**Background**

People who relearn arm and hand use after a stroke or spinal injury need many repetitions of everyday movements, and they tire of plain exercises. Clinics and home users want a hand and arm trainer for use at an ordinary table: a handpiece on a supporting arm, which measures what the user does and so plays computer games.

**Goals**

- Six measured hand tasks: squeezing a can, turning a doorknob, turning a key, opening a jar, lifting a peg and pouring. Two side handles for two-handed work.
- Can and jar lid feel like the common 66 mm ones, within 2 mm.
- Knob, key and lid turn at least 75° each way and return; pouring reaches 80° each way. The can closes fully with at most 13 N.
- The handpiece travels 1.6 m sideways, 1.2 m up and down and 0.9 m in and out. Its position is measured throughout.
- The arm carries its own weight. Holding the handpiece 400 mm above or below rest takes at most 16 N.
- Let go anywhere, it returns to rest, at no more than 2 m/s.

**Constraints**

- Tables 15 to 50 mm thick, set up without tools. At most 170 mm wide on the table, and 120 mm deep below its underside, for the knees.
- At most 5.5 kg.
- Power and data through one USB port: 5 V, 2.5 W.
- Hand loads: 100 N any way on a side handle, 400 N squeezing the can, 5 Nm on the lid, 2 Nm and a 100 N push on the knob, 1 Nm on the key, 40 N on the peg.
- Dry indoor use, wiped clean; no wires exposed along the arm or handpiece.
- 120 a year. A middle-priced clinical product: cost matters, but tooling must suit the small number.

**Design reasoning**

**What the hand can do to a long arm**

The 100 N on a handle governs the structure. The joints swing freely, so a load bends the arm only across its axes or against its stops. The worst case is a sideways pull with the arm straight. It is then 1.29 m from shoulder to grip, and 1.38 m to the handles when the handpiece's foot is swung outward. With the arm upright, that is 100 × (1.38 + 0.12) = 150 Nm at the table top.

**Decisions**

1. **Clamp, not ballast.** On a base 170 mm wide, ballast against 150 Nm would weigh 150 / (9.81 × 0.085) = 180 kg. I clamp to the table's edge. With the swivel at 60°, a sideways pull tips the base over the pad's front edge, 52 mm from the clamp screw along the pull, and the screw then takes 2.9 kN. The jaw is weakest across its screw holes, where 16.8 × 12 mm is left: 2.9 kN × 38 mm / 403 mm³ = 273 MPa, so it is milled from 7075. An M10 screw with a star knob takes tops of 13 to 58 mm.

2. **Two folding links.** A telescope reaching from 0.3 to 1.2 m needs at least four nested tubes, with cables inside. Two links of 585 mm do it with three parallel hinges on a swivel. The second link lies 46 mm to the right, so the links fold past each other to 15°. The wrist brings the handpiece back to the middle.

3. **Springs, not motors or weights.** The arm needs 9.2 Nm at the shoulder at rest. A motor giving that at 1 rad/s delivers 9 W, and the port gives 2.5. A counterweight 200 mm behind the axis would weigh 4.7 kg. Torsion springs need neither.
   - Shoulder: two springs of 6.95 Nm/rad, wound 38° at rest: 13.9 × 0.663 = 9.2 Nm. They are about slack at the back stop and reach 930 MPa at the front one. By estimate, under about 12 Nm/rad the arm would find a second resting place. Each leg has a second hole, 14° away in the hub and 17° in the cheek, to trim the rest height.
   - Elbow: 2.19 Nm/rad wound 128°, 4.9 Nm. Wrist: 0.80 Nm/rad wound 95°, 1.3 Nm.
   - Swivel: two opposed springs, 4.9 Nm/rad together. At 0.56 m that is 4.9 / 0.56² = 16 N/m sideways.

4. **Grease as the brake.** Undamped, a released arm would swing on. Each of the arm's joints shears thick grease in a film of 0.05 mm, or 0.2 mm in the swivel. This costs no moving parts.

5. **7075 tubes, 22 × 1.5 mm.** The sideways pull puts 100 N × 1.31 m = 131 Nm on the first tube where the shoulder's spigot ends. Over 464 mm³ that is 282 MPa. 6061 yields at about 275 and would bend; 7075 yields near 500.

6. **Bearings where the moment is.** The swivel's two 6004 bearings sit 33 mm apart and see 100 × 1.47 / 0.033 = 4.5 kN, against a static rating of about 5.0. The shoulder has a steel bush lined with PTFE in each cheek, 112 mm apart. At the back stop, with the arm straight, 117 Nm on a 30 mm lever puts 1.9 kN on each. A 6901 of the same 12 mm bore is rated at about 1.5 kN static, and its races might mark; the bush sees 1.9 kN / (12 × 8 mm) = 20 MPa, and its lining bears over 100 at rest. Under the arm's weight the bushes rub with only about 0.02 Nm. Elbow and wrist share one cartridge: a hollow axle in two flanged plastic bushes. Sideways, the elbow's bushes carry 80 Nm / 33 mm = 2.4 kN, or 8.4 MPa.

7. **Stops in metal.** The turret floor meets a rubber-sleeved pin on the jaw. The shoulder hub meets a rubber sleeve, then flats on the spindle. In elbow and wrist a hub tooth meets a pinned block. The elbow's four pins share 63 Nm / 16.5 mm = 3.8 kN only if all fit, so block and axle are reamed together. The price is that they are replaced as a pair.

8. **A handpiece round one milled frame.** The aluminium platform carries neck, knob, lid and grip shaft.
   - Knob, key and lid each get a flat spiral spring of 0.33 Nm/rad in the same printed cup, with the sensor beneath. At 87° it gives 0.5 Nm.
   - Knob and pouring turn about one axis, so a sprung ball holds the handpiece upright to 0.7 Nm. Otherwise turning the knob would tip it.
   - The key lies inside the knob; pushing the knob back 14 mm uncovers it and works a switch.
   - The can is two halves under a 67 mm sleeve. The front half rolls on two rods in ball bushes, so an off-centre squeeze doesn't jam it. The sleeve is only 1 mm thick, so that the spring sets the force: 0.54 N/mm × 17 mm = 9.2 N shut.

9. **Potentiometers, one to one.** Eight rotary and two slide types give absolute positions without homing. The rotary ones are hollow with floating rotors, so they never act as bearings. The harness runs through the hollow axles, where it only twists, in three plugged lengths. Elbow and wrist use the same small board.

**How 120 a year are made**

- Covers, knob, lid, grip halves and spring cups: PA12, powder-printed. Moulds for 24 shapes would not pay. Outer pieces are painted; sliding places are masked.
- Base plate and turret floor: laser-cut 6061, with dowel holes reamed afterwards.
- Drums, cheeks, platform: milled 6061. Housing and neck: turned, with bearing or bush seats bored in one chucking.
- Joint axles, shoulder axle and pour shaft: turned 7075, hard anodised where they run.
- Arm springs: wound wire. Spiral springs: formed soft, then hardened.
- Collar on the first tube and handle balls: pressed silicone. Handles: PVC tube on acetal bushes.
- Bought: bearings, bushes, rods, pins, sensors, switch, connectors, star knob, fasteners.

**Order of assembly**

1. Build the turret: shoulder between its cheeks, on floor and spindle; then swivel springs and housing.
2. Build the open base with jaw, plate, sensor and controller. Set the turret on it, turn the housing until its uneven dowels drop in, and screw from below.
3. Plug in the cables, lower the shell and turret cover, and add the clamp.
4. Close the elbow and wrist cartridges where their springs are slack, then screw on the drums. Once the elbow stops sooner, its cartridge can't close there: its spring must be wound as far as the stop first.
5. Build the handpiece from the platform outward.
6. Bond and cross-screw the tubes with the harness drawn through, plug in, snap on the drum caps, calibrate.

For service, the turret cover unscrews from above and slides up the first link. The drum caps lift off with a blade, and the lid's disc peels off its screws.

**Check against the brief**

- Travel: met with the old elbow stop; in and out must be worked out again with the new one. Sideways 2 × 1.29 × sin 60° = 2.2 m; up and down 1.4 m with the handpiece level and the wrist 580 mm out; in and out 1.0 m at shoulder height.
- Tasks and position: met, with one sensor for each of the six tasks and each of the arm's four joints. Two side handles: met.
- Own weight: the springs balance it at rest; to be tested at the finished mass.
- Can and lid: met, both 67 mm.
- Turning: met, 87° each way, with a spiral spring to return each; pouring 90°.
- Can's closing force: to be tested. Spring and sensor take 9.4 N; the sleeve may bring it to about 10.
- Holding force 400 mm from rest: to be tested, estimated at 12 to 14 N with the handpiece upright. It is stiffest over the first 200 mm.
- Return to rest: missed in one place. Straight up and leaning back, the arm lies on its stops. The elbow must stop further short of straight, so that the arm's weight always starts it toward rest; how far has to be worked out from the weighed parts, and it costs reach, of which the travel can spare 0.1 m.
- Return speed: to be tested, estimated at 1.8 m/s from full reach. It overshoots before it settles.
- Table thickness: met, 13 to 58 mm, set by a hand knob without tools. Width: met, 153 mm. Depth below the underside: met, 101 mm.
- Mass: estimated at 4.3 kg, to be weighed.
- USB: met, 0.5 W.
- 100 N on a handle: met at the shoulder's back stop, with 20 MPa in its lined bushes. The neck's two bushes, only 9.5 mm apart, are to be tested: a pull along the neck puts 20 Nm on them, or 22 MPa. The swivel's stop isn't shown to hold: a sideways pull at full reach puts 138 Nm / 65 mm = 2.1 kN on its pin, which sits 10 mm deep in the jaw with only 4 mm of wall on either side, where it is pushed. That seat has to be worked out, and deepened or thickened if need be, when the jaw is widened.
- Base twisting on the table: missed. A sideways pull at full reach gives 138 Nm, and friction alone doesn't hold it. By estimate, a hand on the star knob gives 2.5 kN; at a friction of 0.5, pad and foot then hold at most 2.5 kN × 0.5 × (47 + 10) mm = 71 Nm. The jaw and the covers round it must be widened for two clamp screws set well apart, so that their feet resist the twist as well. Both screws bend the jaw at once, so its section across the screw holes has to be worked out again with their spacing and tightening, and they add weight.
- Can, 400 N: to be tested on the printed halves.
- Lid, knob, key and peg loads: to be tested. The key's small square in its printed bow is the tightest spot.
- Dry use, wiping, no exposed wires: met. Covers overlap but don't seal, so it must not be hosed.
- Cost: not costed. The milled drums and matched joint pairs are where I would look first.

The model that follows still has the single clamp screw and the old elbow stop. I won't release it until both are changed and the clamp has held 138 Nm on a smooth top.

design.py (build123d, millimetres) builds the pieces and their assembly, and ends with product, the parts list, where each made piece names the folder of its shop programs. Its other words: bodies: what moves as one, the first standing still; joins: how the copies of a body hold; joints: a tree, each at 0 in the pose drawn; stops: copies that meet at the end of a range; followers: pushed along until they touch; springs: their two ends; cables: drawn only; order: each copy with the way it comes from, and how far; show: about six seconds of the product at work; stands: false if it is held, hung or bolted down; mounted: what a wall, door or bench holds; bends: pressed aside as the other moves; yearly: how many are made in a year; spec: the ratings, loads, sizes and flows of such a product; drives: what moves each axis; tools: tool points with their payload; tolerances: datums, sizes and fits that matter, by piece. Part 1 of 4:

FILE: design.py
"""Table-clamped, sprung arm with a handpiece of six sensed hand tasks, for hand and arm training with computer games."""

import math
from collections import namedtuple

from build123d import *


# ---------------------------------------------------------------- skeleton
TABLE_T = 34  # the table that it is clamped to
TABLES = (13, 58)  # thinnest and thickest top that the clamp takes
SHOULDER_Z = 123  # shoulder axis above the table
LINK = 585  # both links, axis to axis
OFFSET = 46  # the second link lies this far right of the first
LEAN, ELBOW_ANGLE, WRIST_ANGLE = 20, 43.5, 106.5  # at rest: first link from upright, and the included angles
SWIVEL = 60  # each way
LEAN_BACK, LEAN_FORE = -20, 82  # the turret's rim allows no more
FOLDED, ELBOW_OPEN, WRIST_OPEN = 15, 170, 215  # included angles at the stops
POUR, TWIST = 90, 87  # each way: the handpiece about its neck; knob, key and lid
SQUEEZE, PUSH, LIFT = 15, 14, 5  # strokes of grip, knob and peg

# ---------------------------------------------------------------- general
WALL, PLAY, GLUE_GAP = 2.5, 0.3, 0.1  # printed covers
PITCH = {2: 0.4, 2.5: 0.45, 3: 0.5, 4: 0.7, 5: 0.8, 6: 1, 10: 1.5}  # ISO metric coarse threads
CLEAR = {2: 2.4, 2.5: 2.9, 3: 3.4, 4: 4.5, 5: 5.5, 6: 6.6}  # ISO 273 medium clearance holes
DRILL_POINT = 0.3  # length of a 118 degree point, as a share of the diameter
PILOT = {1.7: 1.4, 2.2: 1.8, 2.9: 2.3}  # holes for thread-forming screws
Bearing = namedtuple("Bearing", "bore outside width")
B6004 = Bearing(20, 42, 12)
Clip = namedtuple("Clip", "groove thick slot lug back")  # DIN 471 and DIN 472
CLIP6, CLIP12, CLIP15 = Clip(5.7, 0.7, 0.8, 2.7, 1.3), Clip(11.5, 1, 1.1, 3.3, 1.8), Clip(14.3, 1, 1.1, 3.6, 2.2)
CLIP20, CLIP42 = Clip(19, 1.2, 1.3, 4, 2.6), Clip(44.5, 1.75, 1.85, 5.9, 4.1)
EClip = namedtuple("EClip", "groove outside thick")  # DIN 6799
ECLIP2, ECLIP9 = EClip(2.3, 6, 0.6), EClip(9, 18.5, 1.1)
SHIM12, SHIM15 = (18, 12.1, 0.5), (21, 15.1, 1)  # DIN 988
DOWEL, NECK_DOWEL = (4, 16), (3, 8)  # ISO 8734
Bush = namedtuple("Bush", "bore outside length flange", defaults=(0,))
BUSH, JOINT_BUSH, BUSH_LIP = Bush(12, 14, 9, 20), Bush(18, 20, 17, 26), 1  # flanged bushes, plastic but for the shoulder's of lined steel, and their flanges' thickness
KNOB_BUSH, GRIP_BUSH = Bush(12, 16, 20), Bush(6, 12, 19)  # sintered bronze bush and linear ball bush
STUB_D, STUB_FLAT, STUB_BORE = 8, 3.2, 4.5  # shaft end in a rotary sensor, its flat from the axis
POT_D, POT_T, POT_EAR, POT_EAR_T, POT_LEAD, ROTOR_D = 20, 5, 14, 1.5, 12.5, 12  # hollow-shaft potentiometer
ROTOR_FLOAT = 0.2  # its rotor follows the shaft so far, and is never a bearing
SLIDE_L, SLIDE_W, SLIDE_T, SLIDE_EAR, SLIDE_LEAD, SLIDER, SLIDER_H = 28, 7, 4, 7, 8, 4, 3  # slide potentiometer
SLIDE_TRAVEL = 20  # longer than either stroke, so that it is never the stop
BOARD_T, PRESS = 1.6, 0.02  # circuit boards; the seat of a pressed pin or ring is this much under size
HARNESS_D, LEAD_D, WIRE_D, USB_D = 2.6, 1.2, 0.6, 4  # cores of AWG 32, 0.6 over the insulation; JST SH crimps take 0.4 to 0.8

# Torsion springs with axial legs: wire, mean radius, turns, pitch, straight leg, hand, degrees of preload at rest.
# The preloads carry the arm's weight at rest, to which it returns. The arm's springs are long and soft, and are about slack at one stop.
Coil = namedtuple("Coil", "wire radius turns pitch leg hand preload")
INNER_COIL = Coil(3.8, 31.5, 4.35, 6.9, 13.5, 1, 55)  # 2.45 Nm/rad, against the outer one
OUTER_COIL = Coil(3.8, 43, 3.2, 8.4, 15.1, -1, 55)  # 2.45 Nm/rad
SHOULDER_COIL = Coil(5.1, 28.5, 5.5, 5.5, 7.2, -1, 38)  # two of 6.95 Nm/rad
ELBOW_COIL = Coil(4, 22, 8.55, 4.35, 3.2, 1, 128)  # 2.19 Nm/rad
WRIST_COIL = Coil(3.2, 22.1, 9.5, 3.8, 4.9, -1, 95)  # 0.80 Nm/rad
LEG_PLAY, LEG_BEND, LEG_SINK = 0.2, 1.5, 2.6  # a leg's bend in wire diameters, and the countersink that it dips into
# Hardened pins inside the end coils take the side force of the legs: diameter and length
SHOULDER_GUIDE, SWIVEL_GUIDE, PLATE_GUIDE = (6, 24), (4, 30), (4, 40)
# Damping grease of 300 Pa s is sheared in a thin film in each joint of the arm, so that it settles gently when it is let go:
# swivel 1.8, shoulder 1.8 and elbow 0.9 Nm s/rad; in the wrist a grease of 50 Pa s gives 0.15. Each film's thickness
SWIVEL_FILM, SHOULDER_FILM, JOINT_FILM = 0.2, 0.05, 0.05

# ---------------------------------------------------------------- base; z from the table top
BASE_D, TRIM_D, TRIM_Z, RING_Z, RING_H = 152, 153, 9, 84, 6
THROAT, TONGUE_Z, TONGUE_TOP, TONGUE_TIP, TONGUE_EDGE = 56, -96, 49, 21.5, 3.5  # the last three across: half widths, yellow edge
SHELL_WALL, BOSS_D, BOSS_TOP, RIB_T, RIB_L = 2, 9, 22, 2, 10.5
PAD_T, PAD_D, PLATE_Z, PLATE_T, PLATE_D, PLATE_FRONT = 1.5, 140, 5, 8, 141, -53.5
PLATE_TOP = PLATE_Z + PLATE_T
CABLE_SLOT, WINDOW_R, WINDOWS = 8, (39, 60), [(0, 31), (90, 32), (172, 24)]  # in the plate; each window's middle and half its angle
JAW_W, JAW_BACK, JAW_FACE, JAW_R = 30, -70.5, -58, 4.2
JAW_LOW, JAW_HIGH, JAW_NOSE, JAW_TIP, JAW_TOP = -89, -70, 4, -35.5, 68  # lower arm, its nose, upper arm's tip, upright
JAW_SCREWS, JAW_DOWELS, JAW_POST_W = [(-8.5, -48), (8.5, -48)], [(-8.5, -40), (8.5, -40)], 16
STOP_R, STOP_PIN, STOP_Z, STOP_BUMPER = 65, (8, 24), 58, 12  # swivel stop on the jaw
CLAMP_Y, CLAMP_M, STAR_D, STAR_Z, STAR_HUB, STAR_H, STAR_BORE = -10, 10, 60, -110, 11, 25, 16
TABLE_H = STAR_H - STAR_Z  # the table's top, above the lowest point
CLAMP_FOOT_D, CLAMP_FOOT_H, CLAMP_FOOT_FLOOR, CLAMP_PILOT, CLAMP_WASHER = 30, 8.5, 3.5, 6, (12, 6.4, 1.6)
CLAMP_FOOT_Z = -TABLE_T - PAD_T - CLAMP_FOOT_H
SHELL_SCREWS = [(x, y) for x in (-48.5, 48.5) for y in (-42, 42)]  # their bosses pass the turret as the shell is lowered
HOUSING_D, HOUSING_FLANGE, HOUSING_BORE, HOUSING_TOP, HOUSING_PCD = 48, 70, 37, 75.5, 58
LOW_BEARING, HIGH_BEARING = 25, 58  # undersides; the flange and the jaw's upper arm end at the lower one
SPINDLE_END, SPINDLE_FLANGE, SPINDLE_PCD, SPINDLE_BORE, POST_D, POST_TOP = 14.5, 40, 30, 10, 16, 100
POST_NECK, POST_NECK_Z = 7.2, (85.5, 91)  # where it enters the shoulder drum, by a slot too narrow for a finger
POST_FLAT, POST_STOP = 9.5, 95  # the two flats that stop the shoulder, and their top; the bumper above them touches 2 degrees sooner
CONTROLLER_Z, CONTROLLER_R, CONTROLLER_Y, STANDOFF_H = 19, 70, 38, 6
CONTROLLER_SCREWS = [(side * x, y) for x, y in ((38, 48), (14, 63)) for side in (1, -1)]
USB_W, USB_H, USB_L, USB_FACE = 12, 11, 16, 71.5  # USB type B socket
USB_B_NOSE, USB_A_NOSE = (8.1, 7.4, 8.5), (12, 4.5, 12)  # width, height and length of the plugs' shells
USB_Z = CONTROLLER_Z + BOARD_T + USB_H / 2
HARNESS_HEADER, SENSOR_HEADERS, HEADER_H = (25, 53), [(-30, 42), (-22, 42)], 6.3  # JST SH, top entry

# ---------------------------------------------------------------- turret and shoulder
FLOOR_Z, FLOOR_T, FLOOR_R, FLOOR_EAR, FLOOR_W, FLOOR_LOBE, FLOOR_ANCHOR = 76.5, 8, 58.5, 71, 56, 12, 5.5
FLOOR_TOP = FLOOR_Z + FLOOR_T
LIP_Z, CREST_R, WELL_D, WELL_Z = 115, 38, 128, 110  # the cover's low rim, its cheeks and the well between them
CHEEK_X, CHEEK_T, CHEEK_R, CHEEK_SCREW, CHEEK_DOWEL, CHEEK_LEAD = 51, 10, 33.5, 20, 10, 18.5
CHEEK_CROWN, CHEEK_HIP = 20, -8  # radius round the bearing, and where the sides begin to slope
DAMPER_BORE, DAMPER_D, DAMPER_FLANGE, DAMPER_PIN = 22, 26, (39, 4), 15.8  # the shoulder's damping sleeve
COVER_SCREWS, COVER_SEAT = [(x, y) for x in (-20, 20) for y in (-48, 48)], WELL_Z - 2.5
BARREL_D, BARREL_L, BARREL_WALL, BARREL_RING = 72, 47.5, 2, 2.8  # each half of the shoulder drum, and its yellow ring
HUB_T, HUB_CORE, HUB_BORE, HUB_WINDOW, HUB_ANCHOR = 20, 16, 16, (14, 20.5), -46
# Each leg of a shoulder spring has a second hole, so many degrees back, to set the arm's rest height.
HUB_STEP, CHEEK_STEP = 14, 17  # the hub's slackens the spring, the cheek's tightens it, and both together tighten it a little
TAB_ANGLES, TAB_R, TAB_T, SPIGOT_D, SPIGOT_BORE, BUMPER_D = (-32, 48), 21, 4, 18.9, 8, 21

# ---------------------------------------------------------------- links, elbow and wrist; a drum's z runs outward from its mouth
TUBE_D, TUBE_WALL, SOCKET_D, SOCKET_END, SOCKET_FLOOR, SOCKET_SCREW, SOCKET_BLEND = 22, 1.5, 31, 66, 30, 50, 3
COLLAR_D, COLLAR_L, COLLAR_AT, COLLAR_EDGE, COLLAR_WINDOW = 36, 34, 207, 6, (14, 7)
FERRULE_D, FERRULE_L, FERRULE_LIP = 35, 14, 1.5  # round the mouth of the wrist's upper socket
DRUM_D, DRUM_L, DRUM_GAP, CAP_H = 58, 41, 2, 2.5
SOCKET_Z = (OFFSET - DRUM_GAP) / 2
DRUM_BORE, WEB_Z, WEB_T, WEB_HOLE, REBATE, SNAP_GROOVE = 52, 27, 4, 22.5, (54.6, 2), (53.2, 34, 2)
WIRE_HOLE, WIRE_Z, WIRE_WELL, WIRE_WELL_R, LEAD_HOLE = 7, 29.2, 8, 21.5, 4.5  # from the socket into the room under the cap
FLANGE_D, FLANGE_T, FLANGE_PCR, FLANGE_ANGLES = 51.9, 5, 21.5, (30, 150, 210, 330)
FLANGE_Z = WEB_Z + DRUM_GAP / 2  # back of each flange, from the joint's middle
JOINT_HUB_D, JOINT_HUB_END, JOINT_NECK = 26, FLANGE_T + BUSH_LIP - FLANGE_Z, 15
TOOTH_R, TOOTH_W, TOOTH_T, TOOTH_ANGLE = 19.2, 10, 8, 205  # the hub's stop tooth
BLOCK_R, DOWEL_R, BLOCK_DOWELS, DRUM_DOWELS = (13.3, 19.7), 16.5, (225, 270, 315, 360), (45, 135)  # the block that it meets
ELBOW_ANCHOR, WRIST_ANCHOR = 180, 0  # spring holes in the axle's flange
JOINT_BOARD_R, JOINT_BOARD_X, JOINT_BOARD_SLOT, SPACER_L = 23.5, 13, (-2.5, 11, 15), 3  # under the far cap; its slot's middle and sizes
JOINT_PLUGS = {"in": (-12, 0, 0), "out": (12.5, 0, 0), "sensor": (-8, 11, 270)}  # each mouth, and the way that it looks

# ---------------------------------------------------------------- handpiece; origin where the knob's axis meets the grip's
HEAD_D, HEAD_BORE, LAND_D, HEAD_TOP, HEAD_LOW = 63, 57, 61, 36, -33
SLEEVE_D, SLEEVE_LOW, FOOT_D, FOOT_LOW, FOOT_CAP_D, FOOT_CAP_H = 67, -141, 65, -193, 71, 9
PLATFORM_W, PLATFORM_Y, PLATFORM_IN, PLATFORM_TOP, PLATFORM_FLOOR, PLATFORM_LOW = 28, 25, 18, 21, -26, -45
NECK_D, NECK_END, NECK_GAP = 38, 60, 0.5
NECK = NECK_END + NECK_GAP + SOCKET_END  # wrist axis to grip axis
NECK_POT, NECK_SLOT, NECK_RECESS, POUR_BUSHES = 31.5, (6, 17), 35.4, (35.5, 53)  # sensor's seat and room, detent's room, bushes' flanges
NECK_SCREWS, NECK_DOWELS = [(x, z) for x in (-9, 9) for z in (-12, 12)], [(-11, -7), (11, -7)]
SECTOR_R, POUR_CORE, POUR_TOOTH_R, POUR_TOOTH_W, POUR_BORE = 16.2, 18, 15.5, 8, 18  # pouring stop, and the shaft's bore in the socket
# A ball in a hole holds the handpiece upright to 0.7 Nm, against the 0.52 of knob or key, which turn about the same axis
CLICK_D, CLICK_T, CLICK_Z, CLICK_R, CLICK_HOLE, CLICK_BALL = 35, 1.5, 58, 14, 4.6, 6
Spring = namedtuple("Spring", "wire outside coils free fitted")
CLICK_SPRING = Spring(0.9, 5.8, 8, 19, 13)  # 43 N
SHELL_LOW_Z, SHELL_TOP_Z, SHELL_PAD = -38, 46.5, 27  # screws under the sleeve and the lid
CUP_W, CUP_T, CUP_FLOOR, CUP_STOP, CUP_ROOM, CUP_SCREW, CUP_CORNER = 34, 9.5, 1.8, 4, 31.4, -22.5, 13.5
CUP_RIM = CUP_T - PLAY  # the cups of knob and key face each other between the platform's walls, with play
CAM_D, CAM_T, CAM_TOOTH = 12, 2, (11.7, 45)  # stop cam of knob and key
STRIP_T, STRIP_W, SPIRAL_R, SPIRAL_PITCH, SPIRAL_HALVES, SPIRAL_HOOK = 1.1, 5, 7, 1.5, 10, 3.6  # 0.33 Nm/rad, 500 MPa at the stops
EYE_R, EYE_SIDE, EYE_END = 1.65, 4.3, 3.7  # the strip's inner end is bent round the spindle's square
# The strip from its inner end, as degrees and radius, or 0 and a straight length: eye, lead-out, half turns, hook
SPIRAL = [(0, EYE_END), *[(90, EYE_R), (0, EYE_SIDE)] * 2, (90, EYE_R), (0, EYE_END), (90, 4.6), (90, 6.2),
          *[(180, SPIRAL_R + k * SPIRAL_PITCH / 2) for k in range(SPIRAL_HALVES)], (-90, SPIRAL_HOOK), (0, 3)]
KNOB_D, KNOB_TAIL, KNOB_BACK, KNOB_RIM, KNOB_FACE, KNOB_ROOM = 43, 37, 47, 79, 84, 33  # lengths from the grip's axis
KNOB_HUB, KNOB_HUB_BACK, KNOB_WEB, KNOB_FLOOR, KNOB_SEAT, KNOB_PIN_Z, KNOB_SPINDLE = 24, 52.5, (63, 65), 66.5, 37, 57, 14
KNOB_COLLAR_D, KNOB_COLLAR_END, KNOB_COLLAR_FLOOR = 32, 48.5, KNOB_HUB_BACK - PUSH  # the pushed knob stops on this floor
KNOB_COLLAR_SCREWS = [(-10.5, -5.5), (10.5, -5.5)]
KNOB_FLAT, KNOB_SCREW, KNOB_SLOT_W, KNOB_SLOT_FLOOR = 5.8, (4, 8), 4.8, 3.7  # the flat drives; a screw in a slot keeps the knob on
DETENT_ANGLE, DETENT_D, DETENT_L, DETENT_BALL, DETENT_DEPTH = -35, 4, 5, 3, 0.5
SWITCH_L, SWITCH_T, SWITCH_H, SWITCH_Y, SWITCH_PINS = 8.3, 5.3, 7, 11, 2.5
PLUNGER_D, PLUNGER_OUT, PLUNGER_STROKE = 2, 3.3, 3  # it switches 0.6 in, give or take 0.3
SWITCH_TOP = KNOB_COLLAR_FLOOR - 1.4  # the knob presses it 1.9: a millimetre to spare either way
KEY_W, KEY_T, KEY_TIP, KEY_SHAFT, KEY_FLAT, KEY_ENDS = 25, 3, 83, 4, 1.5, (-16.3, 78)
LID_D, LID_TOP, LID_FLUTES, LID_DISC, LID_DISC_T = 67, 60, 36, 34, 1.5
LID_FLOOR, LID_FLANGE, LID_SCREW, DECK_Z, DECK_TOP, LID_CUP_Z = 55.5, 28, 10, 42.5, 50.5, 31
DECK_SCREW, DECK_TAB, DECK_TAB_T, LID_STOP, LID_STOP_SPREAD = 21.5, -23, 5.5, (40, 52), 10
PEG_D, PEG_TOP = 7, 76
PEG_ROD, PEG_FOOT_Z, PEG_FOOT_T, PEG_SEAT = (3, 45), 17.5, 3.5, 50
PEG_SPRING = Spring(0.25, 4.2, 25, 62, PEG_SEAT - PEG_FOOT_Z - PEG_FOOT_T)  # 25 N/m
JUNCTION_X, JUNCTION_Y, JUNCTION_Z, JUNCTION_EAR = PLATFORM_W / 2 + SPACER_L, (-18, 11), (-34, 18), (17.5, -26)
JUNCTION_SCREWS = [(-14, -30), (14, -30)]
PLUG_L, PLUG_H = 6, 3  # JST SH, side entry
# Mouth of each plug on the junction board as y and z, and the way that it looks (0 backward, 90 up)
PLUGS = {"knob": (-14, 17, 90), "lid": (-7, 17, 90), "key": (0, 17, 90), "peg": (7, 17, 90), "switch": (-14, 2, 180), "pour": (10, -14, 0), "grip": (5.5, -31, 270)}
HARNESS_PLUG = (8, 0, 0)
BAND = HEAD_LOW - PLATFORM_LOW  # each end of the grey grip stands still
SLEEVE_T = 1  # thin, so that the spring sets the grip's force
GRIP_D = SLEEVE_D - 2 * SLEEVE_T - GLUE_GAP  # the halves under the sleeve
GRIP_TOP, GRIP_LOW, GRIP_SHAFT_ENDS, GRIP_SHAFT_WALL = PLATFORM_LOW - 0.5, SLEEVE_LOW + BAND + 0.5, (-28, -185), 3
GRIP_Z, GRIP_RODS, GRIP_SCREWS, GRIP_POST_D, GRIP_SEATS = -87, (-66, -108), (-52, -122), 10, (-25, 27)
GRIP_ROD_L, GRIP_ROD_END, GRIP_BUSH_Y, GRIP_POT = 40, -29.2, -9, (15.5, 6.5, GRIP_Z)
STUD_X, STUD_Y, END_WALL = (14.6, 18.6), (-12, -8), 2  # studs of the front half, in slots of the walls that close head and foot
GRIP_SPRING = Spring(0.7, 6.8, 20, 54, GRIP_SEATS[1] - GRIP_SEATS[0])  # with the sleeve, the grip shuts at about 10 N
HANDLE_Z, HANDLE_D, HANDLE_FROM, HANDLE_TO, HANDLE_RING, HANDLE_RING_L, BALL_D, BALL_X = -171, 28, 53, 150, 29, 9, 37, 160
HANDLE_BORE, HANDLE_SEAT, HANDLE_BUSH_L, AXLE_D, AXLE_WALL, AXLE_END = 23, 24, 12, 12, 2, 163
HANDLE_CLIP = HANDLE_TO + HANDLE_RING_L + 0.2
BALL_WALL, BALL_GROOVE = 2.8, (25.5, 3, 3.15)  # the end bush's groove for the ball's lip: floor, distance from the handle, width


# ================================================================ features
def polar(radius, degrees):
    return radius * math.cos(math.radians(degrees)), radius * math.sin(math.radians(degrees))


def frame(origin, x, z):
    return Plane(origin, x_dir=x, z_dir=z).location


def rod(d, start, end, *at, along="z", mode=Mode.ADD):
    """Cylinders from start to end along an axis; at: their other two coordinates."""
    mid = (start + end) / 2
    places = {"x": lambda u, v: Pos(mid, u, v) * Rot(0, 90, 0), "y": lambda u, v: Pos(u, mid, v) * Rot(90, 0, 0), "z": lambda u, v: Pos(u, v, mid)}
    with Locations(*[places[along](u, v) for u, v in at or [(0, 0)]]):
        Cylinder(d / 2, abs(end - start), mode=mode)


def bore(d, start, end, *at, along="z"):
    rod(d, start, end, *at, along=along, mode=Mode.SUBTRACT)


def block(xs, ys, zs, mode=Mode.ADD):
    """A box between two values of each coordinate."""
    with Locations(tuple(sum(span) / 2 for span in (xs, ys, zs))):
        Box(*(abs(b - a) for a, b in (xs, ys, zs)), mode=mode)


def pocket(xs, ys, zs):
    block(xs, ys, zs, Mode.SUBTRACT)


def both(half):
    return -half, half


def stepped(z, *steps, edge=0.4, inside=False):
    """One side of a turned profile as (diameter, z) points, from z through steps of (diameter, end), with its edges chamfered."""
    points, sign = [], -1 if inside else 1
    for k, (d, end) in enumerate(steps):
        free = [not 0 <= n < len(steps) or sign * (d - steps[n][0]) > 2 * edge for n in (k - 1, k + 1)]
        taper = [0 <= n < len(steps) and sign * (d - steps[n][0]) > 0 for n in (k - 1, k + 1)]  # a step too low for a chamfer is a taper, 1 long
        points += [(d - sign * 2 * edge, z), (d, z + edge)] if free[0] else [(d, z + taper[0])]
        points += [(d, end - edge), (d - sign * 2 * edge, end)] if free[1] else [(d, end - taper[1])]
        z = end
    return points


def drilled(z, *steps, mouth=0.3):
    """A stepped bore as flat-ended drills leave it, countersunk at both ends."""
    points = stepped(z, *steps, edge=mouth, inside=True)
    shoulders = [(d, end) for (first, end), (second, _) in zip(steps, steps[1:]) for d in (first, second)]
    return points[:2] + shoulders + points[-2:]


def turned(outside, inside=None, mode=Mode.ADD):
    """Revolves the section between two profiles about z."""
    inside = inside or [(0, outside[0][1]), (0, outside[-1][1])]
    with BuildSketch(Plane.XZ, mode=Mode.PRIVATE) as section:
        Polygon(*[(d / 2, z) for d, z in [*outside, *inside[::-1]]], align=None)
    revolve(section.sketch, Axis.Z, mode=mode)


def groove(floor, z, width, top):
    """A ring cut away between two diameters."""
    turned([(top, z), (top, z + width)], [(floor, z), (floor, z + width)], Mode.SUBTRACT)


def flat(start, end, height=STUB_FLAT):
    """A flat on the -y side of a shaft."""
    pocket(both(STUB_D), (-STUB_D, -height), (start, end))


def square(start, end, height=STUB_FLAT):
    """Four flats, as on a door's spindle."""
    with PolarLocations(0, 4):
        flat(start, end, height)


def keyed_hole(start, end, d=STUB_D, height=STUB_FLAT, play=0.05, flats=4):
    """The hole that a shaft with flats drives; the first flat is on its -y side."""
    with BuildSketch(Plane.XY.offset(start), mode=Mode.PRIVATE) as shape:
        Circle(d / 2 + play)
        with PolarLocations(height + play, flats, -90):
            Rectangle(d, d, align=(Align.MIN, Align.CENTER), mode=Mode.SUBTRACT)
    extrude(shape.sketch, end - start, mode=Mode.SUBTRACT)


# A drilled hole: mouth, direction, drill, depth; thread and its depth; countersink; reamed size
Drilled = namedtuple("Drilled", "at along d depth tap thread sink ream", defaults=(0, 0, 0, 0))
UP, DOWN, LEFT, RIGHT, FORE, BACK = (0, 0, 1), (0, 0, -1), (-1, 0, 0), (1, 0, 0), (0, -1, 0), (0, 1, 0)


def tapped(m, at, along, thread, through=False):
    return Drilled(at, along, round(m - PITCH[m], 2), thread + (0 if through else 3 * PITCH[m]), m, thread)


def sunk(m, at, along, depth):
    """A clearance hole, countersunk for an ISO 10642 head."""
    return Drilled(at, along, CLEAR[m], depth, sink=2.24 * m)


def reamed(d, at, along, depth):
    return Drilled(at, along, round(d - 0.2, 1) if d < 13 else d - 0.5, depth, ream=d)


def drill(holes):
    top = (Align.CENTER, Align.CENTER, Align.MIN)
    for hole in holes:
        with Locations(Plane(hole.at, z_dir=hole.along).location):
            Cylinder((hole.ream or hole.d) / 2, hole.depth, align=top, mode=Mode.SUBTRACT)
            with Locations((0, 0, hole.depth)):
                Cone(hole.d / 2, 0, DRILL_POINT * hole.d, align=top, mode=Mode.SUBTRACT)
            if hole.tap:
                Cylinder(hole.tap / 2, hole.thread, align=top, mode=Mode.SUBTRACT)
            if hole.sink:
                Cone(hole.sink / 2, 0, hole.sink / 2, align=top, mode=Mode.SUBTRACT)


def leg_radius(coil):
    return math.hypot(coil.radius, LEG_BEND * coil.wire)


def leg_lead(coil):
    """Degrees from the end of the coil to its leg."""
    return coil.hand * math.degrees(math.atan2(LEG_BEND * coil.wire, coil.radius))


def leg_span(coil):
    """Degrees from the lower leg to the upper one."""
    return coil.hand * 360 * coil.turns + 2 * leg_lead(coil)


def leg_tip(coil, end):
    return (*polar(leg_radius(coil), leg_span(coil) if end > 0 else 0), end * (coil.turns * coil.pitch / 2 + LEG_BEND * coil.wire + coil.leg))


def anchor(coil, degrees, z, along, depth, play=LEG_PLAY):
    """The hole for a leg of a spring about z."""
    return Drilled((*polar(leg_radius(coil), degrees), z), along, round(coil.wire + play, 1), depth)


def guide(coil, pin, degrees):
    """Where a pin touches a coil from inside."""
    return polar(coil.radius - (coil.wire + pin[0]) / 2 - 0.15, degrees)


def torsion_spring(coil):
    """About z and centred on the origin, with its lower leg on +x."""
    bend, rise, count = LEG_BEND * coil.wire, coil.turns * coil.pitch, round(24 * coil.turns)
    along = lambda f: Rot(0, 0, leg_lead(coil) + coil.hand * 360 * coil.turns * f) * Pos(coil.radius, 0, rise * (f - 0.5))
    leg = [(u, bend - v) for v, u in (polar(bend, a) for a in (30, 50, 70, 90))] + [(bend, bend + coil.leg * k / 4) for k in (1, 2, 3, 4)]
    places = [along(0) * Pos(0, -coil.hand * u, -v) for u, v in leg[::-1]] + [along(k / count) for k in range(count + 1)]
    places += [along(1) * Pos(0, coil.hand * u, v) for u, v in leg]
    with BuildPart() as spring:
        with BuildLine(mode=Mode.PRIVATE):
            wire = Spline(*[place.position for place in places], tangents=[UP, UP]).edge()
        with BuildSketch(Plane(places[0].position)):
            Circle(coil.wire / 2)
        sweep(path=Wire([wire.trim(k / 4, (k + 1) / 4) for k in range(4)]))
    return spring.part


def fan(radius, degrees, z=0):
    """A sector about +y that opens so far each way."""
    with BuildSketch(Plane.XY.offset(z), mode=Mode.PRIVATE) as shape:
        Polygon((0, 0), *[polar(2 * radius, 90 + degrees * f) for f in (-1, -0.5, 0, 0.5, 1)], align=None)
        Circle(radius, mode=Mode.INTERSECT)
    return shape.sketch


def tube(outside, inside, start, end):
    with BuildPart() as piece:
        rod(outside, start, end)
        bore(inside, start, end)
    return piece.part


def coil_spring(spring):
    return tube(spring.outside, spring.outside - 2 * spring.wire, 0, spring.fitted)


# ================================================================ base
HOUSING_SCREWS = [polar(HOUSING_PCD / 2, a) for a in (45, 135, 225, 315)]
HOUSING_DOWELS = [polar(HOUSING_PCD / 2, a) for a in (20, 270)]  # uneven, so that the housing drops on in one place only
INNER_ANCHOR, OUTER_ANCHOR = 90, 270  # lower legs of the swivel springs: in the housing, in the jaw
INNER_TOP, OUTER_TOP = INNER_ANCHOR + leg_span(INNER_COIL), OUTER_ANCHOR + leg_span(OUTER_COIL)
HOUSING_GUIDE_AT, PLATE_GUIDE_AT = guide(INNER_COIL, SWIVEL_GUIDE, INNER_ANCHOR + 90), guide(OUTER_COIL, PLATE_GUIDE, OUTER_ANCHOR - 65)
FLOOR_GUIDES_AT = guide(INNER_COIL, SWIVEL_GUIDE, INNER_TOP - 90), guide(OUTER_COIL, SWIVEL_GUIDE, OUTER_TOP + 90)
PLATE_HOLES = [
    *[reamed(DOWEL[0] - PRESS, (x, y, PLATE_TOP), DOWN, PLATE_T) for x, y in (PLATE_GUIDE_AT, *HOUSING_DOWELS, *JAW_DOWELS)],
    *[sunk(5, (x, y, PLATE_Z), UP, PLATE_T) for x, y in HOUSING_SCREWS],
    *[Drilled((x, y, PLATE_TOP), DOWN, CLEAR[4], PLATE_T) for x, y in SHELL_SCREWS],
    *[tapped(6, (x, y, PLATE_TOP), DOWN, PLATE_T, True) for x, y in JAW_SCREWS],
    *[tapped(3, (x, y, PLATE_TOP), DOWN, PLATE_T, True) for x, y in CONTROLLER_SCREWS],
    *[tapped(2, (0, y, PLATE_TOP), DOWN, 4.5) for y in both(POT_EAR)],
]


def plate_outline():
    with BuildSketch(mode=Mode.PRIVATE) as windows:
        for middle, half in WINDOWS:
            add(Rot(0, 0, middle - 90) * fan(WINDOW_R[1], half))
        Circle(WINDOW_R[0], mode=Mode.SUBTRACT)
        fillet([v for v in windows.vertices() if abs(v.Y) > CABLE_SLOT / 2], 4)
    with BuildSketch(mode=Mode.PRIVATE) as outline:
        Circle(PLATE_D / 2)
        with Locations((0, PLATE_FRONT)):
            Rectangle(PLATE_D, PLATE_D, align=(Align.CENTER, Align.MAX), mode=Mode.SUBTRACT)
        fillet(outline.vertices().group_by(Axis.Y)[0], 5)
        add(windows.sketch, mode=Mode.SUBTRACT)
        Rectangle(sum(WINDOW_R), CABLE_SLOT, mode=Mode.SUBTRACT)
    return outline.sketch


def make_base_plate():
    with BuildPart() as plate:
        extrude(plate_outline().moved(Pos(0, 0, PLATE_Z)), PLATE_T)
        drill(PLATE_HOLES)
    return plate.part


JAW_POST_Z = LOW_BEARING + JAW_R + 1
JAW_HOLES = [
    tapped(CLAMP_M, (0, CLAMP_Y, JAW_LOW), UP, JAW_HIGH - JAW_LOW, True),
    *[Drilled((x, y, LOW_BEARING), DOWN, CLEAR[6], LOW_BEARING - PLATE_TOP) for x, y in JAW_SCREWS],
    *[reamed(DOWEL[0] + PRESS, (x, y, LOW_BEARING), DOWN, LOW_BEARING - PLATE_TOP) for x, y in JAW_DOWELS],
    anchor(OUTER_COIL, OUTER_ANCHOR, LOW_BEARING, DOWN, LOW_BEARING - PLATE_TOP),
    reamed(STOP_PIN[0] - PRESS, (0, -STOP_R, JAW_TOP), DOWN, JAW_TOP - STOP_Z + 2),
]


def jaw_outline():
    """Seen from the right: the lower arm takes the clamp screw, the upper one lies on the plate, the upright stops the swivel."""
    with BuildSketch(mode=Mode.PRIVATE) as outline:
        Polygon((JAW_BACK, JAW_LOW), (JAW_NOSE, JAW_LOW), (JAW_NOSE, JAW_HIGH), (JAW_FACE, JAW_HIGH), (JAW_FACE, PLATE_TOP), (JAW_TIP, PLATE_TOP),
                (JAW_TIP, LOW_BEARING), (JAW_FACE, LOW_BEARING), (JAW_FACE, JAW_TOP), (JAW_BACK, JAW_TOP), align=None)
        fillet([v for v in outline.vertices() if v.Y < JAW_TOP and abs(v.X - JAW_FACE) < 0.1 or abs(v.X - JAW_NOSE) < 0.1], JAW_R)
    return outline.sketch


def make_clamp_jaw():
    with BuildPart() as jaw:
        extrude(Plane.YZ * jaw_outline(), JAW_W / 2, both=True)
        for side in (1, -1):
            pocket((side * JAW_POST_W / 2, side * JAW_W), (JAW_BACK, JAW_FACE), (JAW_POST_Z, JAW_TOP))
        drill(JAW_HOLES)
    return jaw.part


def tongue(inset, low):
    """The tongue seen from the front, less a margin at its sides, drawn out to the front."""
    half = lambda z: TONGUE_TOP - inset + (TONGUE_TOP - TONGUE_TIP) * min(z, 0) / -TONGUE_Z
    right = [(half(z), z) for z in (low, 0, TRIM_Z + 1)]
    with BuildSketch(Plane.XZ, mode=Mode.PRIVATE) as front:
        Polygon(*right, *[(-x, z) for x, z in right[::-1]], align=None)
    return extrude(front.sketch, BASE_D, mode=Mode.PRIVATE)


def make_base_trim():
    """The yellow sole, which runs on down both sides of the tongue and under its tip."""
    with BuildPart() as back:
        rod(TRIM_D, TONGUE_Z, TRIM_Z)
        fillet(back.edges().sort_by(Axis.Z)[0], 3)
        add(tongue(0, TONGUE_Z), mode=Mode.INTERSECT)
        pocket(both(BASE_D), (-THROAT, 0), (TONGUE_Z, TRIM_Z))
    with BuildPart() as trim:
        rod(TRIM_D, PAD_T, TRIM_Z)
        fillet(trim.edges().sort_by(Axis.Z)[0], 3)
        add(back.part)
        bore(BASE_D - 2 * WALL, PLATE_Z, TRIM_Z)
        add(tongue(TONGUE_EDGE, JAW_LOW - PLAY).moved(Pos(0, JAW_FACE + PLAY, 0)), mode=Mode.SUBTRACT)
        pocket(both(JAW_W / 2 + PLAY), (JAW_FACE, 0), (JAW_LOW - PLAY, JAW_HIGH + JAW_R + 1))  # for the jaw's lower arm
        bore(12, PAD_T, PLATE_Z, *HOUSING_SCREWS)
        bore(8, PLATE_Z - 1.5, PLATE_Z, *JAW_SCREWS)  # room for the screws' tips
        drill([sunk(4, (x, y, PAD_T), UP, PLATE_Z) for x, y in SHELL_SCREWS])
    return trim.part


def make_base_shell():
    """Lowered over the turret when the cables are plugged in."""
    with BuildPart() as shell:
        rod(BASE_D, JAW_LOW, TRIM_Z)
        add(tongue(TONGUE_EDGE + PLAY, JAW_LOW), mode=Mode.INTERSECT)
        rod(BASE_D, TRIM_Z, RING_Z)
        bore(BASE_D - 2 * SHELL_WALL, JAW_LOW, RING_Z)
        rod(BOSS_D, PLATE_TOP, BOSS_TOP, *SHELL_SCREWS)  # the bosses stand on the plate, each tied to the wall by a rib
        for x, y in SHELL_SCREWS:
            with Locations(Pos(x, y) * Rot(0, 0, math.degrees(math.atan2(y, x)))):
                block((0, RIB_L), both(RIB_T / 2), (PLATE_TOP, BOSS_TOP))
        bore(5, PLATE_TOP, PLATE_TOP + 6, *SHELL_SCREWS)  # heat-set inserts M4
        bore(4.2, PLATE_TOP, BOSS_TOP, *SHELL_SCREWS)
        with BuildSketch(Plane.XZ.offset(-USB_FACE)):
            with Locations((0, USB_Z)):
                RectangleRounded(USB_W + 2, USB_H + 2, 1)
        extrude(amount=-BASE_D, mode=Mode.SUBTRACT)
    return shell.part


def make_swivel_ring():
    with BuildPart() as ring:
        rod(TRIM_D, RING_Z + GLUE_GAP, RING_Z + RING_H)
        fillet(ring.edges().filter_by(GeomType.CIRCLE), 1)
        rod(BASE_D - 2 * SHELL_WALL - PLAY, RING_Z - 3, RING_Z + GLUE_GAP)  # spigot in the shell
        bore(2 * (FLOOR_EAR + 1), RING_Z - 3, RING_Z + RING_H)
    return ring.part


def pad_outline():
    with BuildSketch(mode=Mode.PRIVATE) as outline:
        Circle(PAD_D / 2)
        with Locations((0, -THROAT + 1)):
            Rectangle(PAD_D, PAD_D, align=(Align.CENTER, Align.MAX), mode=Mode.SUBTRACT)
        fillet(outline.vertices().group_by(Axis.Y)[0], 5)
        with Locations(*SHELL_SCREWS, *HOUSING_SCREWS):  # the screws come out with the pad on
            Circle(6, mode=Mode.SUBTRACT)
    return outline.sketch


def make_table_pad():
    with BuildPart() as pad:
        extrude(pad_outline(), PAD_T)
    return pad.part


def make_foot_pad():
    with BuildPart() as pad:
        rod(CLAMP_FOOT_D, 0, PAD_T)
    return pad.part


CLAMP_CLIP = CLAMP_FOOT_Z + CLAMP_FOOT_FLOOR + 0.1
CLAMP_SHOULDER = CLAMP_FOOT_Z - CLAMP_WASHER[2]
CLAMP_SCREW = stepped(STAR_Z - STAR_BORE, (CLAMP_M, CLAMP_SHOULDER), (CLAMP_PILOT, CLAMP_CLIP + 3), edge=0.8)
CLAMP_FOOT = stepped(0, (CLAMP_FOOT_D, CLAMP_FOOT_H), edge=1), drilled(0, (CLAMP_PILOT + 0.2, CLAMP_FOOT_FLOOR), (15, CLAMP_FOOT_H))


def make_clamp_screw():
    with BuildPart() as screw:
        turned(CLAMP_SCREW)
        groove(CLIP6.groove, CLAMP_CLIP, CLIP6.slot, CLAMP_M)
    return screw.part


def make_clamp_foot():
    with BuildPart() as foot:
        turned(*CLAMP_FOOT)
    return foot.part


HOUSING = (stepped(PLATE_TOP, (HOUSING_FLANGE, LOW_BEARING), (HOUSING_D, HOUSING_TOP)),
           stepped(PLATE_TOP, (HOUSING_BORE, LOW_BEARING), (B6004.outside, HOUSING_TOP), inside=True))  # 6004 seats, H7
HOUSING_CLIP = HIGH_BEARING + B6004.width
HOUSING_HOLES = [*[tapped(5, (x, y, PLATE_TOP), UP, LOW_BEARING - PLATE_TOP, True) for x, y in HOUSING_SCREWS],
                 *[reamed(DOWEL[0] + PRESS, (x, y, PLATE_TOP), UP, LOW_BEARING - PLATE_TOP) for x, y in HOUSING_DOWELS],
                 anchor(INNER_COIL, INNER_ANCHOR, PLATE_TOP, UP, LOW_BEARING - PLATE_TOP),
                 reamed(SWIVEL_GUIDE[0] - PRESS, (*HOUSING_GUIDE_AT, PLATE_TOP), UP, LOW_BEARING - PLATE_TOP)]


def make_swivel_housing():
    with BuildPart() as housing:
        turned(*HOUSING)
        groove(HOUSING_BORE, HOUSING_CLIP, CLIP42.slot, CLIP42.groove)
        drill(HOUSING_HOLES)
    return housing.part


def plain(profile):
    with BuildPart() as piece:
        turned(*profile)
    return piece.part


# Between the inner rings, so that both go on the spindle without force through their balls. It is tight on the spindle, and its rim shears the grease
SPACER_ENDS = LOW_BEARING + B6004.width, HIGH_BEARING
SWIVEL_SPACER = (stepped(SPACER_ENDS[0], (25, SPACER_ENDS[0] + 2), (B6004.outside - 2 * SWIVEL_FILM, SPACER_ENDS[1] - 2), (25, SPACER_ENDS[1]), edge=0.3),
                 stepped(SPACER_ENDS[0], (B6004.bore - 4 * PRESS, SPACER_ENDS[1]), edge=0.6, inside=True))


def make_swivel_spacer():
    return plain(SWIVEL_SPACER)


SPINDLE_STEP, SPINDLE_CLIP = LOW_BEARING - 3.5, LOW_BEARING - CLIP20.slot
SPINDLE = (stepped(SPINDLE_END, (STUB_D, SPINDLE_STEP), (B6004.bore, HOUSING_CLIP), (25, FLOOR_Z - 4), (SPINDLE_FLANGE, FLOOR_Z), (19.9, POST_STOP), (POST_D, POST_TOP)),
           drilled(SPINDLE_END, (STUB_BORE, 49), (STUB_BORE + 1, POST_NECK_Z[1] + 1), (SPINDLE_BORE, POST_TOP)))  # 6004 seats, k5
SPINDLE_SCREWS = [polar(SPINDLE_PCD / 2, a) for a in (45, 135, 225, 315)]
SPINDLE_HOLES = [tapped(4, (x, y, FLOOR_Z), DOWN, 4, True) for x, y in SPINDLE_SCREWS]


def make_swivel_spindle():
    with BuildPart() as spindle:
        turned(*SPINDLE)
        groove(CLIP20.groove, SPINDLE_CLIP, CLIP20.slot, B6004.outside)
        flat(SPINDLE_END, SPINDLE_STEP - 1)
        for side in (1, -1):
            pocket((side * POST_NECK / 2, side * POST_D), both(POST_D), POST_NECK_Z)
            pocket(both(POST_D), (side * POST_FLAT, side * POST_D), (POST_NECK_Z[0], POST_STOP))
        drill(SPINDLE_HOLES)
    return spindle.part


def make_inner_swivel_spring():
    return torsion_spring(INNER_COIL)


def make_outer_swivel_spring():
    return torsion_spring(OUTER_COIL)


SWIVEL_BUMPER = STOP_BUMPER, STOP_PIN[0], JAW_TOP, STOP_Z + STOP_PIN[1]  # diameters and ends
SHOULDER_BUMPER = BUMPER_D, POST_D, POST_STOP, POST_TOP


def make_swivel_bumper():
    return tube(*SWIVEL_BUMPER)


def make_shoulder_bumper():
    return tube(*SHOULDER_BUMPER)


def controller_outline():
    with BuildSketch(mode=Mode.PRIVATE) as outline:
        Circle(CONTROLLER_R)
        with Locations((0, CONTROLLER_Y)):
            Rectangle(2 * (CONTROLLER_SCREWS[0][0] + 5), CONTROLLER_R, align=(Align.CENTER, Align.MIN), mode=Mode.INTERSECT)
    return outline.sketch


def make_controller():
    with BuildPart() as board:
        extrude(controller_outline(), BOARD_T)
        bore(3.2, 0, BOARD_T, *CONTROLLER_SCREWS)
        bore(2.3, 0, BOARD_T, *[(x, USB_FACE - 10.3) for x in both(USB_W / 2)])  # the socket's legs
    return board.part


# ================================================================ turret and shoulder
CHEEK_SCREWS, CHEEK_DOWELS = ([(x, y) for x in both(CHEEK_X + CHEEK_T / 2) for y in both(half)] for half in (CHEEK_SCREW, CHEEK_DOWEL))
FLOOR_HOLES = [
    *[sunk(4, (x, y, FLOOR_TOP), DOWN, FLOOR_T) for x, y in SPINDLE_SCREWS],
    *[sunk(5, (x, y, FLOOR_Z), UP, FLOOR_T) for x, y in CHEEK_SCREWS],
    *[tapped(4, (x, y, FLOOR_TOP), DOWN, FLOOR_T, True) for x, y in COVER_SCREWS],
    *[reamed(DOWEL[0] - PRESS, (x, y, FLOOR_TOP), DOWN, FLOOR_T) for x, y in (*FLOOR_GUIDES_AT, *CHEEK_DOWELS)],
    anchor(INNER_COIL, INNER_TOP, FLOOR_Z, UP, FLOOR_ANCHOR),  # blind, so that the springs cannot walk up
    anchor(OUTER_COIL, OUTER_TOP, FLOOR_Z, UP, FLOOR_ANCHOR),
    reamed(B6004.bore, (0, 0, FLOOR_TOP), DOWN, FLOOR_T),
]


def floor_outline():
    """A bar with an ear under each cheek, whose front flanks meet the swivel's bumper, and lobes for the cover's screws and a guide pin."""
    flank = [(Rot(0, 0, SWIVEL) * Pos(STOP_BUMPER / 2, -r)).position for r in (FLOOR_R / 2, 2 * FLOOR_EAR)]
    with BuildSketch(mode=Mode.PRIVATE) as bar:
        Circle(FLOOR_R)
        Rectangle(2 * FLOOR_EAR, FLOOR_W, mode=Mode.INTERSECT)
    with BuildSketch(mode=Mode.PRIVATE) as outline:
        Polygon(*[(p.X, p.Y) for p in flank], *[(p.X, -p.Y) for p in flank[::-1]], align=None)
        mirror(about=Plane.YZ)
        Circle(FLOOR_EAR, mode=Mode.INTERSECT)
        add(bar.sketch)
        for x, y in (*COVER_SCREWS, FLOOR_GUIDES_AT[1]):
            SlotCenterPoint((x, y / 2), (x, y), FLOOR_LOBE)
    return outline.sketch


def make_turret_floor():
    with BuildPart() as floor:
        extrude(floor_outline().moved(Pos(0, 0, FLOOR_Z)), FLOOR_T)
        drill(FLOOR_HOLES)
    return floor.part


def on_shoulder(radius, degrees):
    """y and z of a point that lies so many degrees forward of straight up from the shoulder's axis."""
    return polar(radius, 90 + degrees)


CHEEK_LOW = FLOOR_TOP - SHOULDER_Z
CHEEK_ANCHOR = LEAN + HUB_ANCHOR + leg_span(SHOULDER_COIL)
HUB_GUIDE_AT, CHEEK_GUIDE_AT = (guide(SHOULDER_COIL, SHOULDER_GUIDE, 90 + degrees) for degrees in (HUB_ANCHOR - 71, CHEEK_ANCHOR + 79))
SHOULDER_LEG, SHOULDER_SINK = (round(SHOULDER_COIL.wire + more, 1) for more in (LEG_PLAY, LEG_SINK))
CHEEK_HOLES = [  # for both springs, so that one cheek serves either side
    *[reamed(SHOULDER_GUIDE[0] - PRESS, (0, y, CHEEK_GUIDE_AT[1]), RIGHT, CHEEK_T) for y in both(CHEEK_GUIDE_AT[0])],
    *[Drilled((0, *on_shoulder(leg_radius(SHOULDER_COIL), a)), RIGHT, SHOULDER_LEG, CHEEK_T, sink=SHOULDER_SINK)
      for step in (0, CHEEK_STEP) for a in both(CHEEK_ANCHOR - step)],
    reamed(DOWEL[0] - PRESS, (0, 0, DAMPER_PIN), RIGHT, CHEEK_T),
    Drilled((0, 0, -CHEEK_LEAD), RIGHT, LEAD_HOLE, CHEEK_T),
    *[tapped(2, (CHEEK_T, y, 0), LEFT, 4.5) for y in both(POT_EAR)],
    *[tapped(5, (CHEEK_T / 2, y, CHEEK_LOW), UP, 13.5) for y in both(CHEEK_SCREW)],
    *[reamed(DOWEL[0] + PRESS, (CHEEK_T / 2, y, CHEEK_LOW), UP, DOWEL[1] - FLOOR_T + 1) for y in both(CHEEK_DOWEL)],
]


def cheek_outline(grow=0):
    half, crown = CHEEK_R + grow, CHEEK_CROWN + grow
    slope = math.degrees(math.atan2(CHEEK_HIP, half) + math.acos(crown / math.hypot(half, CHEEK_HIP)))
    right = [(half, CHEEK_LOW), (half, CHEEK_HIP), polar(crown, slope)]
    with BuildSketch(mode=Mode.PRIVATE) as outline:
        with BuildLine():
            Polyline(*[(-y, z) for y, z in right[::-1]], *right)
            ThreePointArc(right[-1], (0, crown), polar(crown, 180 - slope))
        make_face()
    return outline.sketch


def make_cheek():
    """About the shoulder's axis, with its inner face on x = 0."""
    with BuildPart() as cheek:
        extrude(Plane.YZ * cheek_outline(), CHEEK_T)
        bore(BUSH.flange + 0.4, 0, BUSH_LIP, along="x")  # the bush's flange lies flush
        bore(BUSH.outside, 0, CHEEK_T, along="x")  # bush seat, H7
        chamfer(cheek.edges().filter_by(GeomType.CIRCLE).group_by(Axis.X)[0].sort_by(SortBy.RADIUS)[0], 0.5)
        drill(CHEEK_HOLES)
    return cheek.part


def turret_body(inset):
    """The turret's skin, or the room in it: a round tower whose top rises at 45 degrees to a crest over the shoulder's axis."""
    crest, lip, low = CREST_R - inset, LIP_Z - inset, RING_Z + RING_H + 0.5
    y, z = polar(crest, 45)
    slope = [(BASE_D, low), (BASE_D, lip), (y + SHOULDER_Z + z - lip, lip), (y, SHOULDER_Z + z)]
    with BuildPart(mode=Mode.PRIVATE) as body:
        with BuildSketch(Plane.YZ):
            with BuildLine():
                Polyline(*[(-u, v) for u, v in slope[::-1]], *slope)
                ThreePointArc(slope[-1], (0, SHOULDER_Z + crest), (-y, SHOULDER_Z + z))
            outline = make_face()
            fillet([v for v in outline.vertices() if abs(v.Y - lip) < 0.1 and abs(v.X) < BASE_D / 2], 12 + inset)
        extrude(amount=BASE_D, both=True)
        rod(BASE_D - 2 * inset, low, 2 * SHOULDER_Z, mode=Mode.INTERSECT)
        if not inset:
            fillet([e for e in body.edges() if e.bounding_box().min.Z > lip - 0.1 and math.hypot((e @ 0.5).X, (e @ 0.5).Y) > BASE_D / 2 - 0.1], 3)
    return body.part


def well(grow):
    with BuildPart(mode=Mode.PRIVATE) as room:
        rod(WELL_D + 2 * grow, WELL_Z - grow, 2 * SHOULDER_Z)
        block(both(CHEEK_X - 0.4 + grow), both(BASE_D), (0, 2 * SHOULDER_Z), Mode.INTERSECT)
    return room.part

def make_turret_cover():
    with BuildPart() as cover:
        add(turret_body(0))
        add(turret_body(WALL) - well(2), mode=Mode.SUBTRACT)
        rod(9, FLOOR_TOP, WELL_Z - 1, *COVER_SCREWS)
        rod(12, COVER_SEAT - WALL, WELL_Z - 1, *COVER_SCREWS)
        bore(CLEAR[4], FLOOR_TOP, WELL_Z, *COVER_SCREWS)
        bore(8.2, COVER_SEAT, WELL_Z, *COVER_SCREWS)  # screwed from above, so that it slides up the first link for service
        add(well(0), mode=Mode.SUBTRACT)
        pocket(both(CHEEK_X - 0.4), both(CREST_R), (FLOOR_TOP, SHOULDER_Z))  # for the drum
        extrude(Pos(0, 0, SHOULDER_Z) * (Plane.YZ * cheek_outline(0.6)), CHEEK_X + CHEEK_T + 0.5, both=True, mode=Mode.SUBTRACT)
    return cover.part


def swept_by_post(half):
    """What a post of that half width sweeps out of the shoulder's drum between the two stops."""
    flanks = [[(Rot(0, 0, -lean) * Pos(side * half, -r)).position for r in (0, BARREL_D)] for lean, side in ((LEAN_FORE, -1), (LEAN_BACK, 1))]
    with BuildSketch(mode=Mode.PRIVATE) as swept:
        Polygon(*flanks[0], (Rot(0, 0, -(LEAN_FORE + LEAN_BACK) / 2) * Pos(0, -BARREL_D)).position, *flanks[1][::-1], align=None)
    return swept.sketch


def hub_outline():
    """The shoulder hub's disc, whose two flanks meet the bumper and then the flats on the swivel spindle."""
    with BuildSketch(mode=Mode.PRIVATE) as outline:
        Circle(CHEEK_R)
        add(swept_by_post(POST_FLAT), mode=Mode.SUBTRACT)
        Circle(HUB_CORE)
        fillet([v for v in outline.vertices() if abs(math.hypot(v.X, v.Y) - HUB_CORE) < 0.1 and abs(v.Y) > 0.01], 4.2)
        with Locations((0, SOCKET_FLOOR)):
            Rectangle(BARREL_D, BARREL_D, align=(Align.CENTER, Align.MIN), mode=Mode.SUBTRACT)
    return outline.sketch


TAB_SCREWS = [on_shoulder(TAB_R, a) for a in TAB_ANGLES]
HUB_HOLES = [
    reamed(HUB_BORE, (HUB_T / 2, 0, 0), LEFT, HUB_T),
    reamed(SHOULDER_GUIDE[0] - PRESS, (HUB_T / 2, *HUB_GUIDE_AT), LEFT, HUB_T),
    Drilled((HUB_T / 2, 0, HUB_WINDOW[1]), LEFT, HUB_WINDOW[0], HUB_T),
    *[Drilled((side * HUB_T / 2, *on_shoulder(leg_radius(SHOULDER_COIL), HUB_ANCHOR - step)), (-side, 0, 0), SHOULDER_LEG, HUB_T / 2, sink=SHOULDER_SINK)
      for side in (1, -1) for step in (0, HUB_STEP)],
    *[tapped(3, (side * HUB_T / 2, y, z), (-side, 0, 0), 7) for side in (1, -1) for y, z in TAB_SCREWS],
    Drilled((0, 0, SOCKET_END), DOWN, SPIGOT_BORE, SOCKET_END - HUB_WINDOW[1]),
    tapped(5, (-HUB_T / 2, 0, SOCKET_SCREW), RIGHT, HUB_T / 2 - 2.5, True),
]


def make_shoulder_hub():
    with BuildPart() as hub:
        extrude(Plane.YZ * hub_outline(), HUB_T / 2, both=True)
        rod(SPIGOT_D, SOCKET_FLOOR, SOCKET_END)  # bonded into the tube
        chamfer(hub.edges().sort_by(Axis.Z)[-1], 0.5)
        drill(HUB_HOLES)
    return hub.part


AXLE_STUB, HUB_SEAT = CHEEK_X + CHEEK_T - 1, HUB_BORE + 0.05
SHOULDER_AXLE = stepped(-AXLE_STUB, (BUSH.bore - 0.03, -CHEEK_X), (HUB_BORE - 0.2, 2 - CHEEK_X), (DAMPER_BORE - 2 * SHOULDER_FILM, -HUB_T / 2), (HUB_SEAT, HUB_T / 2),
                        (HUB_BORE - 0.2, CHEEK_X - 0.1), (BUSH.bore - 0.03, AXLE_STUB), (STUB_D, AXLE_STUB + POT_T + 1), edge=0.3)  # it runs between the bushes' flanges
# A pin in the left cheek keeps this sleeve from turning; it floats on the grease round the axle
DAMPER_ENDS = PLAY - CHEEK_X, -HUB_T / 2 - PLAY
DAMPER = (stepped(DAMPER_ENDS[0], (DAMPER_FLANGE[0], DAMPER_ENDS[0] + DAMPER_FLANGE[1]), (DAMPER_D, DAMPER_ENDS[1])),
          stepped(DAMPER_ENDS[0], (DAMPER_BORE, DAMPER_ENDS[1]), inside=True))
DAMPER_HOLES = [Drilled((0, DAMPER_PIN, DAMPER_ENDS[0]), UP, DOWEL[0] + 0.2, DAMPER_FLANGE[1])]


def make_damping_sleeve():
    with BuildPart() as sleeve:
        turned(*DAMPER)
        drill(DAMPER_HOLES)
    return sleeve.part


def make_shoulder_axle():
    with BuildPart() as axle:
        turned(SHOULDER_AXLE)
        flat(AXLE_STUB + 0.5, AXLE_STUB + POT_T + 1)
    return axle.part


def make_right_shoulder_spring():
    return torsion_spring(SHOULDER_COIL)


def make_left_shoulder_spring():
    return torsion_spring(SHOULDER_COIL._replace(hand=-SHOULDER_COIL.hand))


def drum_cover():
    """The right half of the shoulder's drum, with half of the tube's sleeve."""
    room = BARREL_D - 2 * BARREL_WALL
    with BuildPart(mode=Mode.PRIVATE) as cover:
        rod(BARREL_D, -BARREL_L, BARREL_L, along="x")
        rod(SOCKET_D, 0, SOCKET_END)
        fillet(cover.edges(Select.NEW), SOCKET_BLEND)
        fillet(cover.edges().sort_by(Axis.Z)[-1], 1.5)
        bore(room, -BARREL_L, BARREL_L, along="x")
        for degrees in TAB_ANGLES:
            with Locations(Rot(degrees, 0, 0)):
                block((HUB_T / 2, HUB_T / 2 + TAB_T), both(4), (TAB_R - 4, room / 2 + 0.5))
        bore(CLEAR[3], 0, BARREL_L, *TAB_SCREWS, along="x")
        bore(TUBE_D + PLAY, 0, SOCKET_END)
        extrude(Plane.YZ * swept_by_post(POST_FLAT + 1.5), POST_NECK / 2 + 0.4, both=True, mode=Mode.SUBTRACT)
        pocket((-BARREL_D, 0.1), both(BARREL_D), both(BARREL_D))  # the seam
    return cover.part


def make_right_drum_cover():
    return drum_cover()


def make_left_drum_cover():
    with BuildPart() as cover:
        add(mirror(drum_cover(), Plane.YZ, mode=Mode.PRIVATE))
        bore(CLEAR[5], -SOCKET_D, 0, (0, SOCKET_SCREW), along="x")
    return cover.part


def make_shoulder_ring():
    room = BARREL_D - 2 * BARREL_WALL
    with BuildPart() as ring:
        rod(BARREL_D + 1, 0, BARREL_RING)
        fillet(ring.edges().filter_by(GeomType.CIRCLE), 0.8)
        rod(room - 0.2, -3, 0)
        bore(room - 2.4, -3, BARREL_RING)
    return ring.part


# ================================================================ links, elbow and wrist
TUBE_L = LINK - 2 * SOCKET_FLOOR
TUBE_HOLES = [Drilled((-TUBE_D / 2, 0, z), RIGHT, CLEAR[5], 3) for z in (SOCKET_SCREW - SOCKET_FLOOR, TUBE_L - SOCKET_SCREW + SOCKET_FLOOR)]


def make_link_tube():
    with BuildPart() as link:
        add(tube(TUBE_D, TUBE_D - 2 * TUBE_WALL, 0, TUBE_L))
        drill(TUBE_HOLES)
    return link.part


def make_collar():
    with BuildPart() as collar:
        rod(COLLAR_D, *both(COLLAR_L / 2))
        fillet(collar.edges().filter_by(GeomType.CIRCLE), COLLAR_EDGE)
        bore(TUBE_D - PLAY, *both(COLLAR_L / 2))  # stretched on to the tube
        with BuildSketch(Plane.XZ):
            SlotOverall(*COLLAR_WINDOW, rotation=90)
        extrude(amount=COLLAR_D, mode=Mode.SUBTRACT)
    return collar.part


def make_wrist_ferrule():
    """Its lip lies on the socket's mouth, at z = 0."""
    with BuildPart() as ferrule:
        rod(FERRULE_D, FERRULE_LIP - FERRULE_L, FERRULE_LIP)
        fillet(ferrule.edges().filter_by(GeomType.CIRCLE), 1)
        bore(SOCKET_D + PLAY, -FERRULE_L, 0)
        bore(TUBE_D + 2 * PLAY, 0, FERRULE_LIP)
    return ferrule.part


FLANGE_SCREWS = [polar(FLANGE_PCR, a) for a in FLANGE_ANGLES]
WEB_TOP = WEB_Z + WEB_T
DRUM_HOLES = [
    *[Drilled((x, y, WEB_TOP), DOWN, CLEAR[3], WEB_T) for x, y in FLANGE_SCREWS],
    *[reamed(DOWEL[0] + PRESS, (*polar(DOWEL_R, a), WEB_TOP), DOWN, WEB_T) for a in DRUM_DOWELS],
    Drilled((WIRE_WELL_R, 0, WEB_TOP), DOWN, WIRE_WELL, WEB_T),
    *[tapped(2, (0, y, WEB_TOP), DOWN, WEB_T, True) for y in both(POT_EAR)],
    tapped(5, (SOCKET_SCREW, 0, SOCKET_Z + SOCKET_D / 2), DOWN, 7, True),
    Drilled((SOCKET_FLOOR, 0, WIRE_Z), LEFT, WIRE_HOLE, SOCKET_FLOOR - WIRE_WELL_R - 1),
]
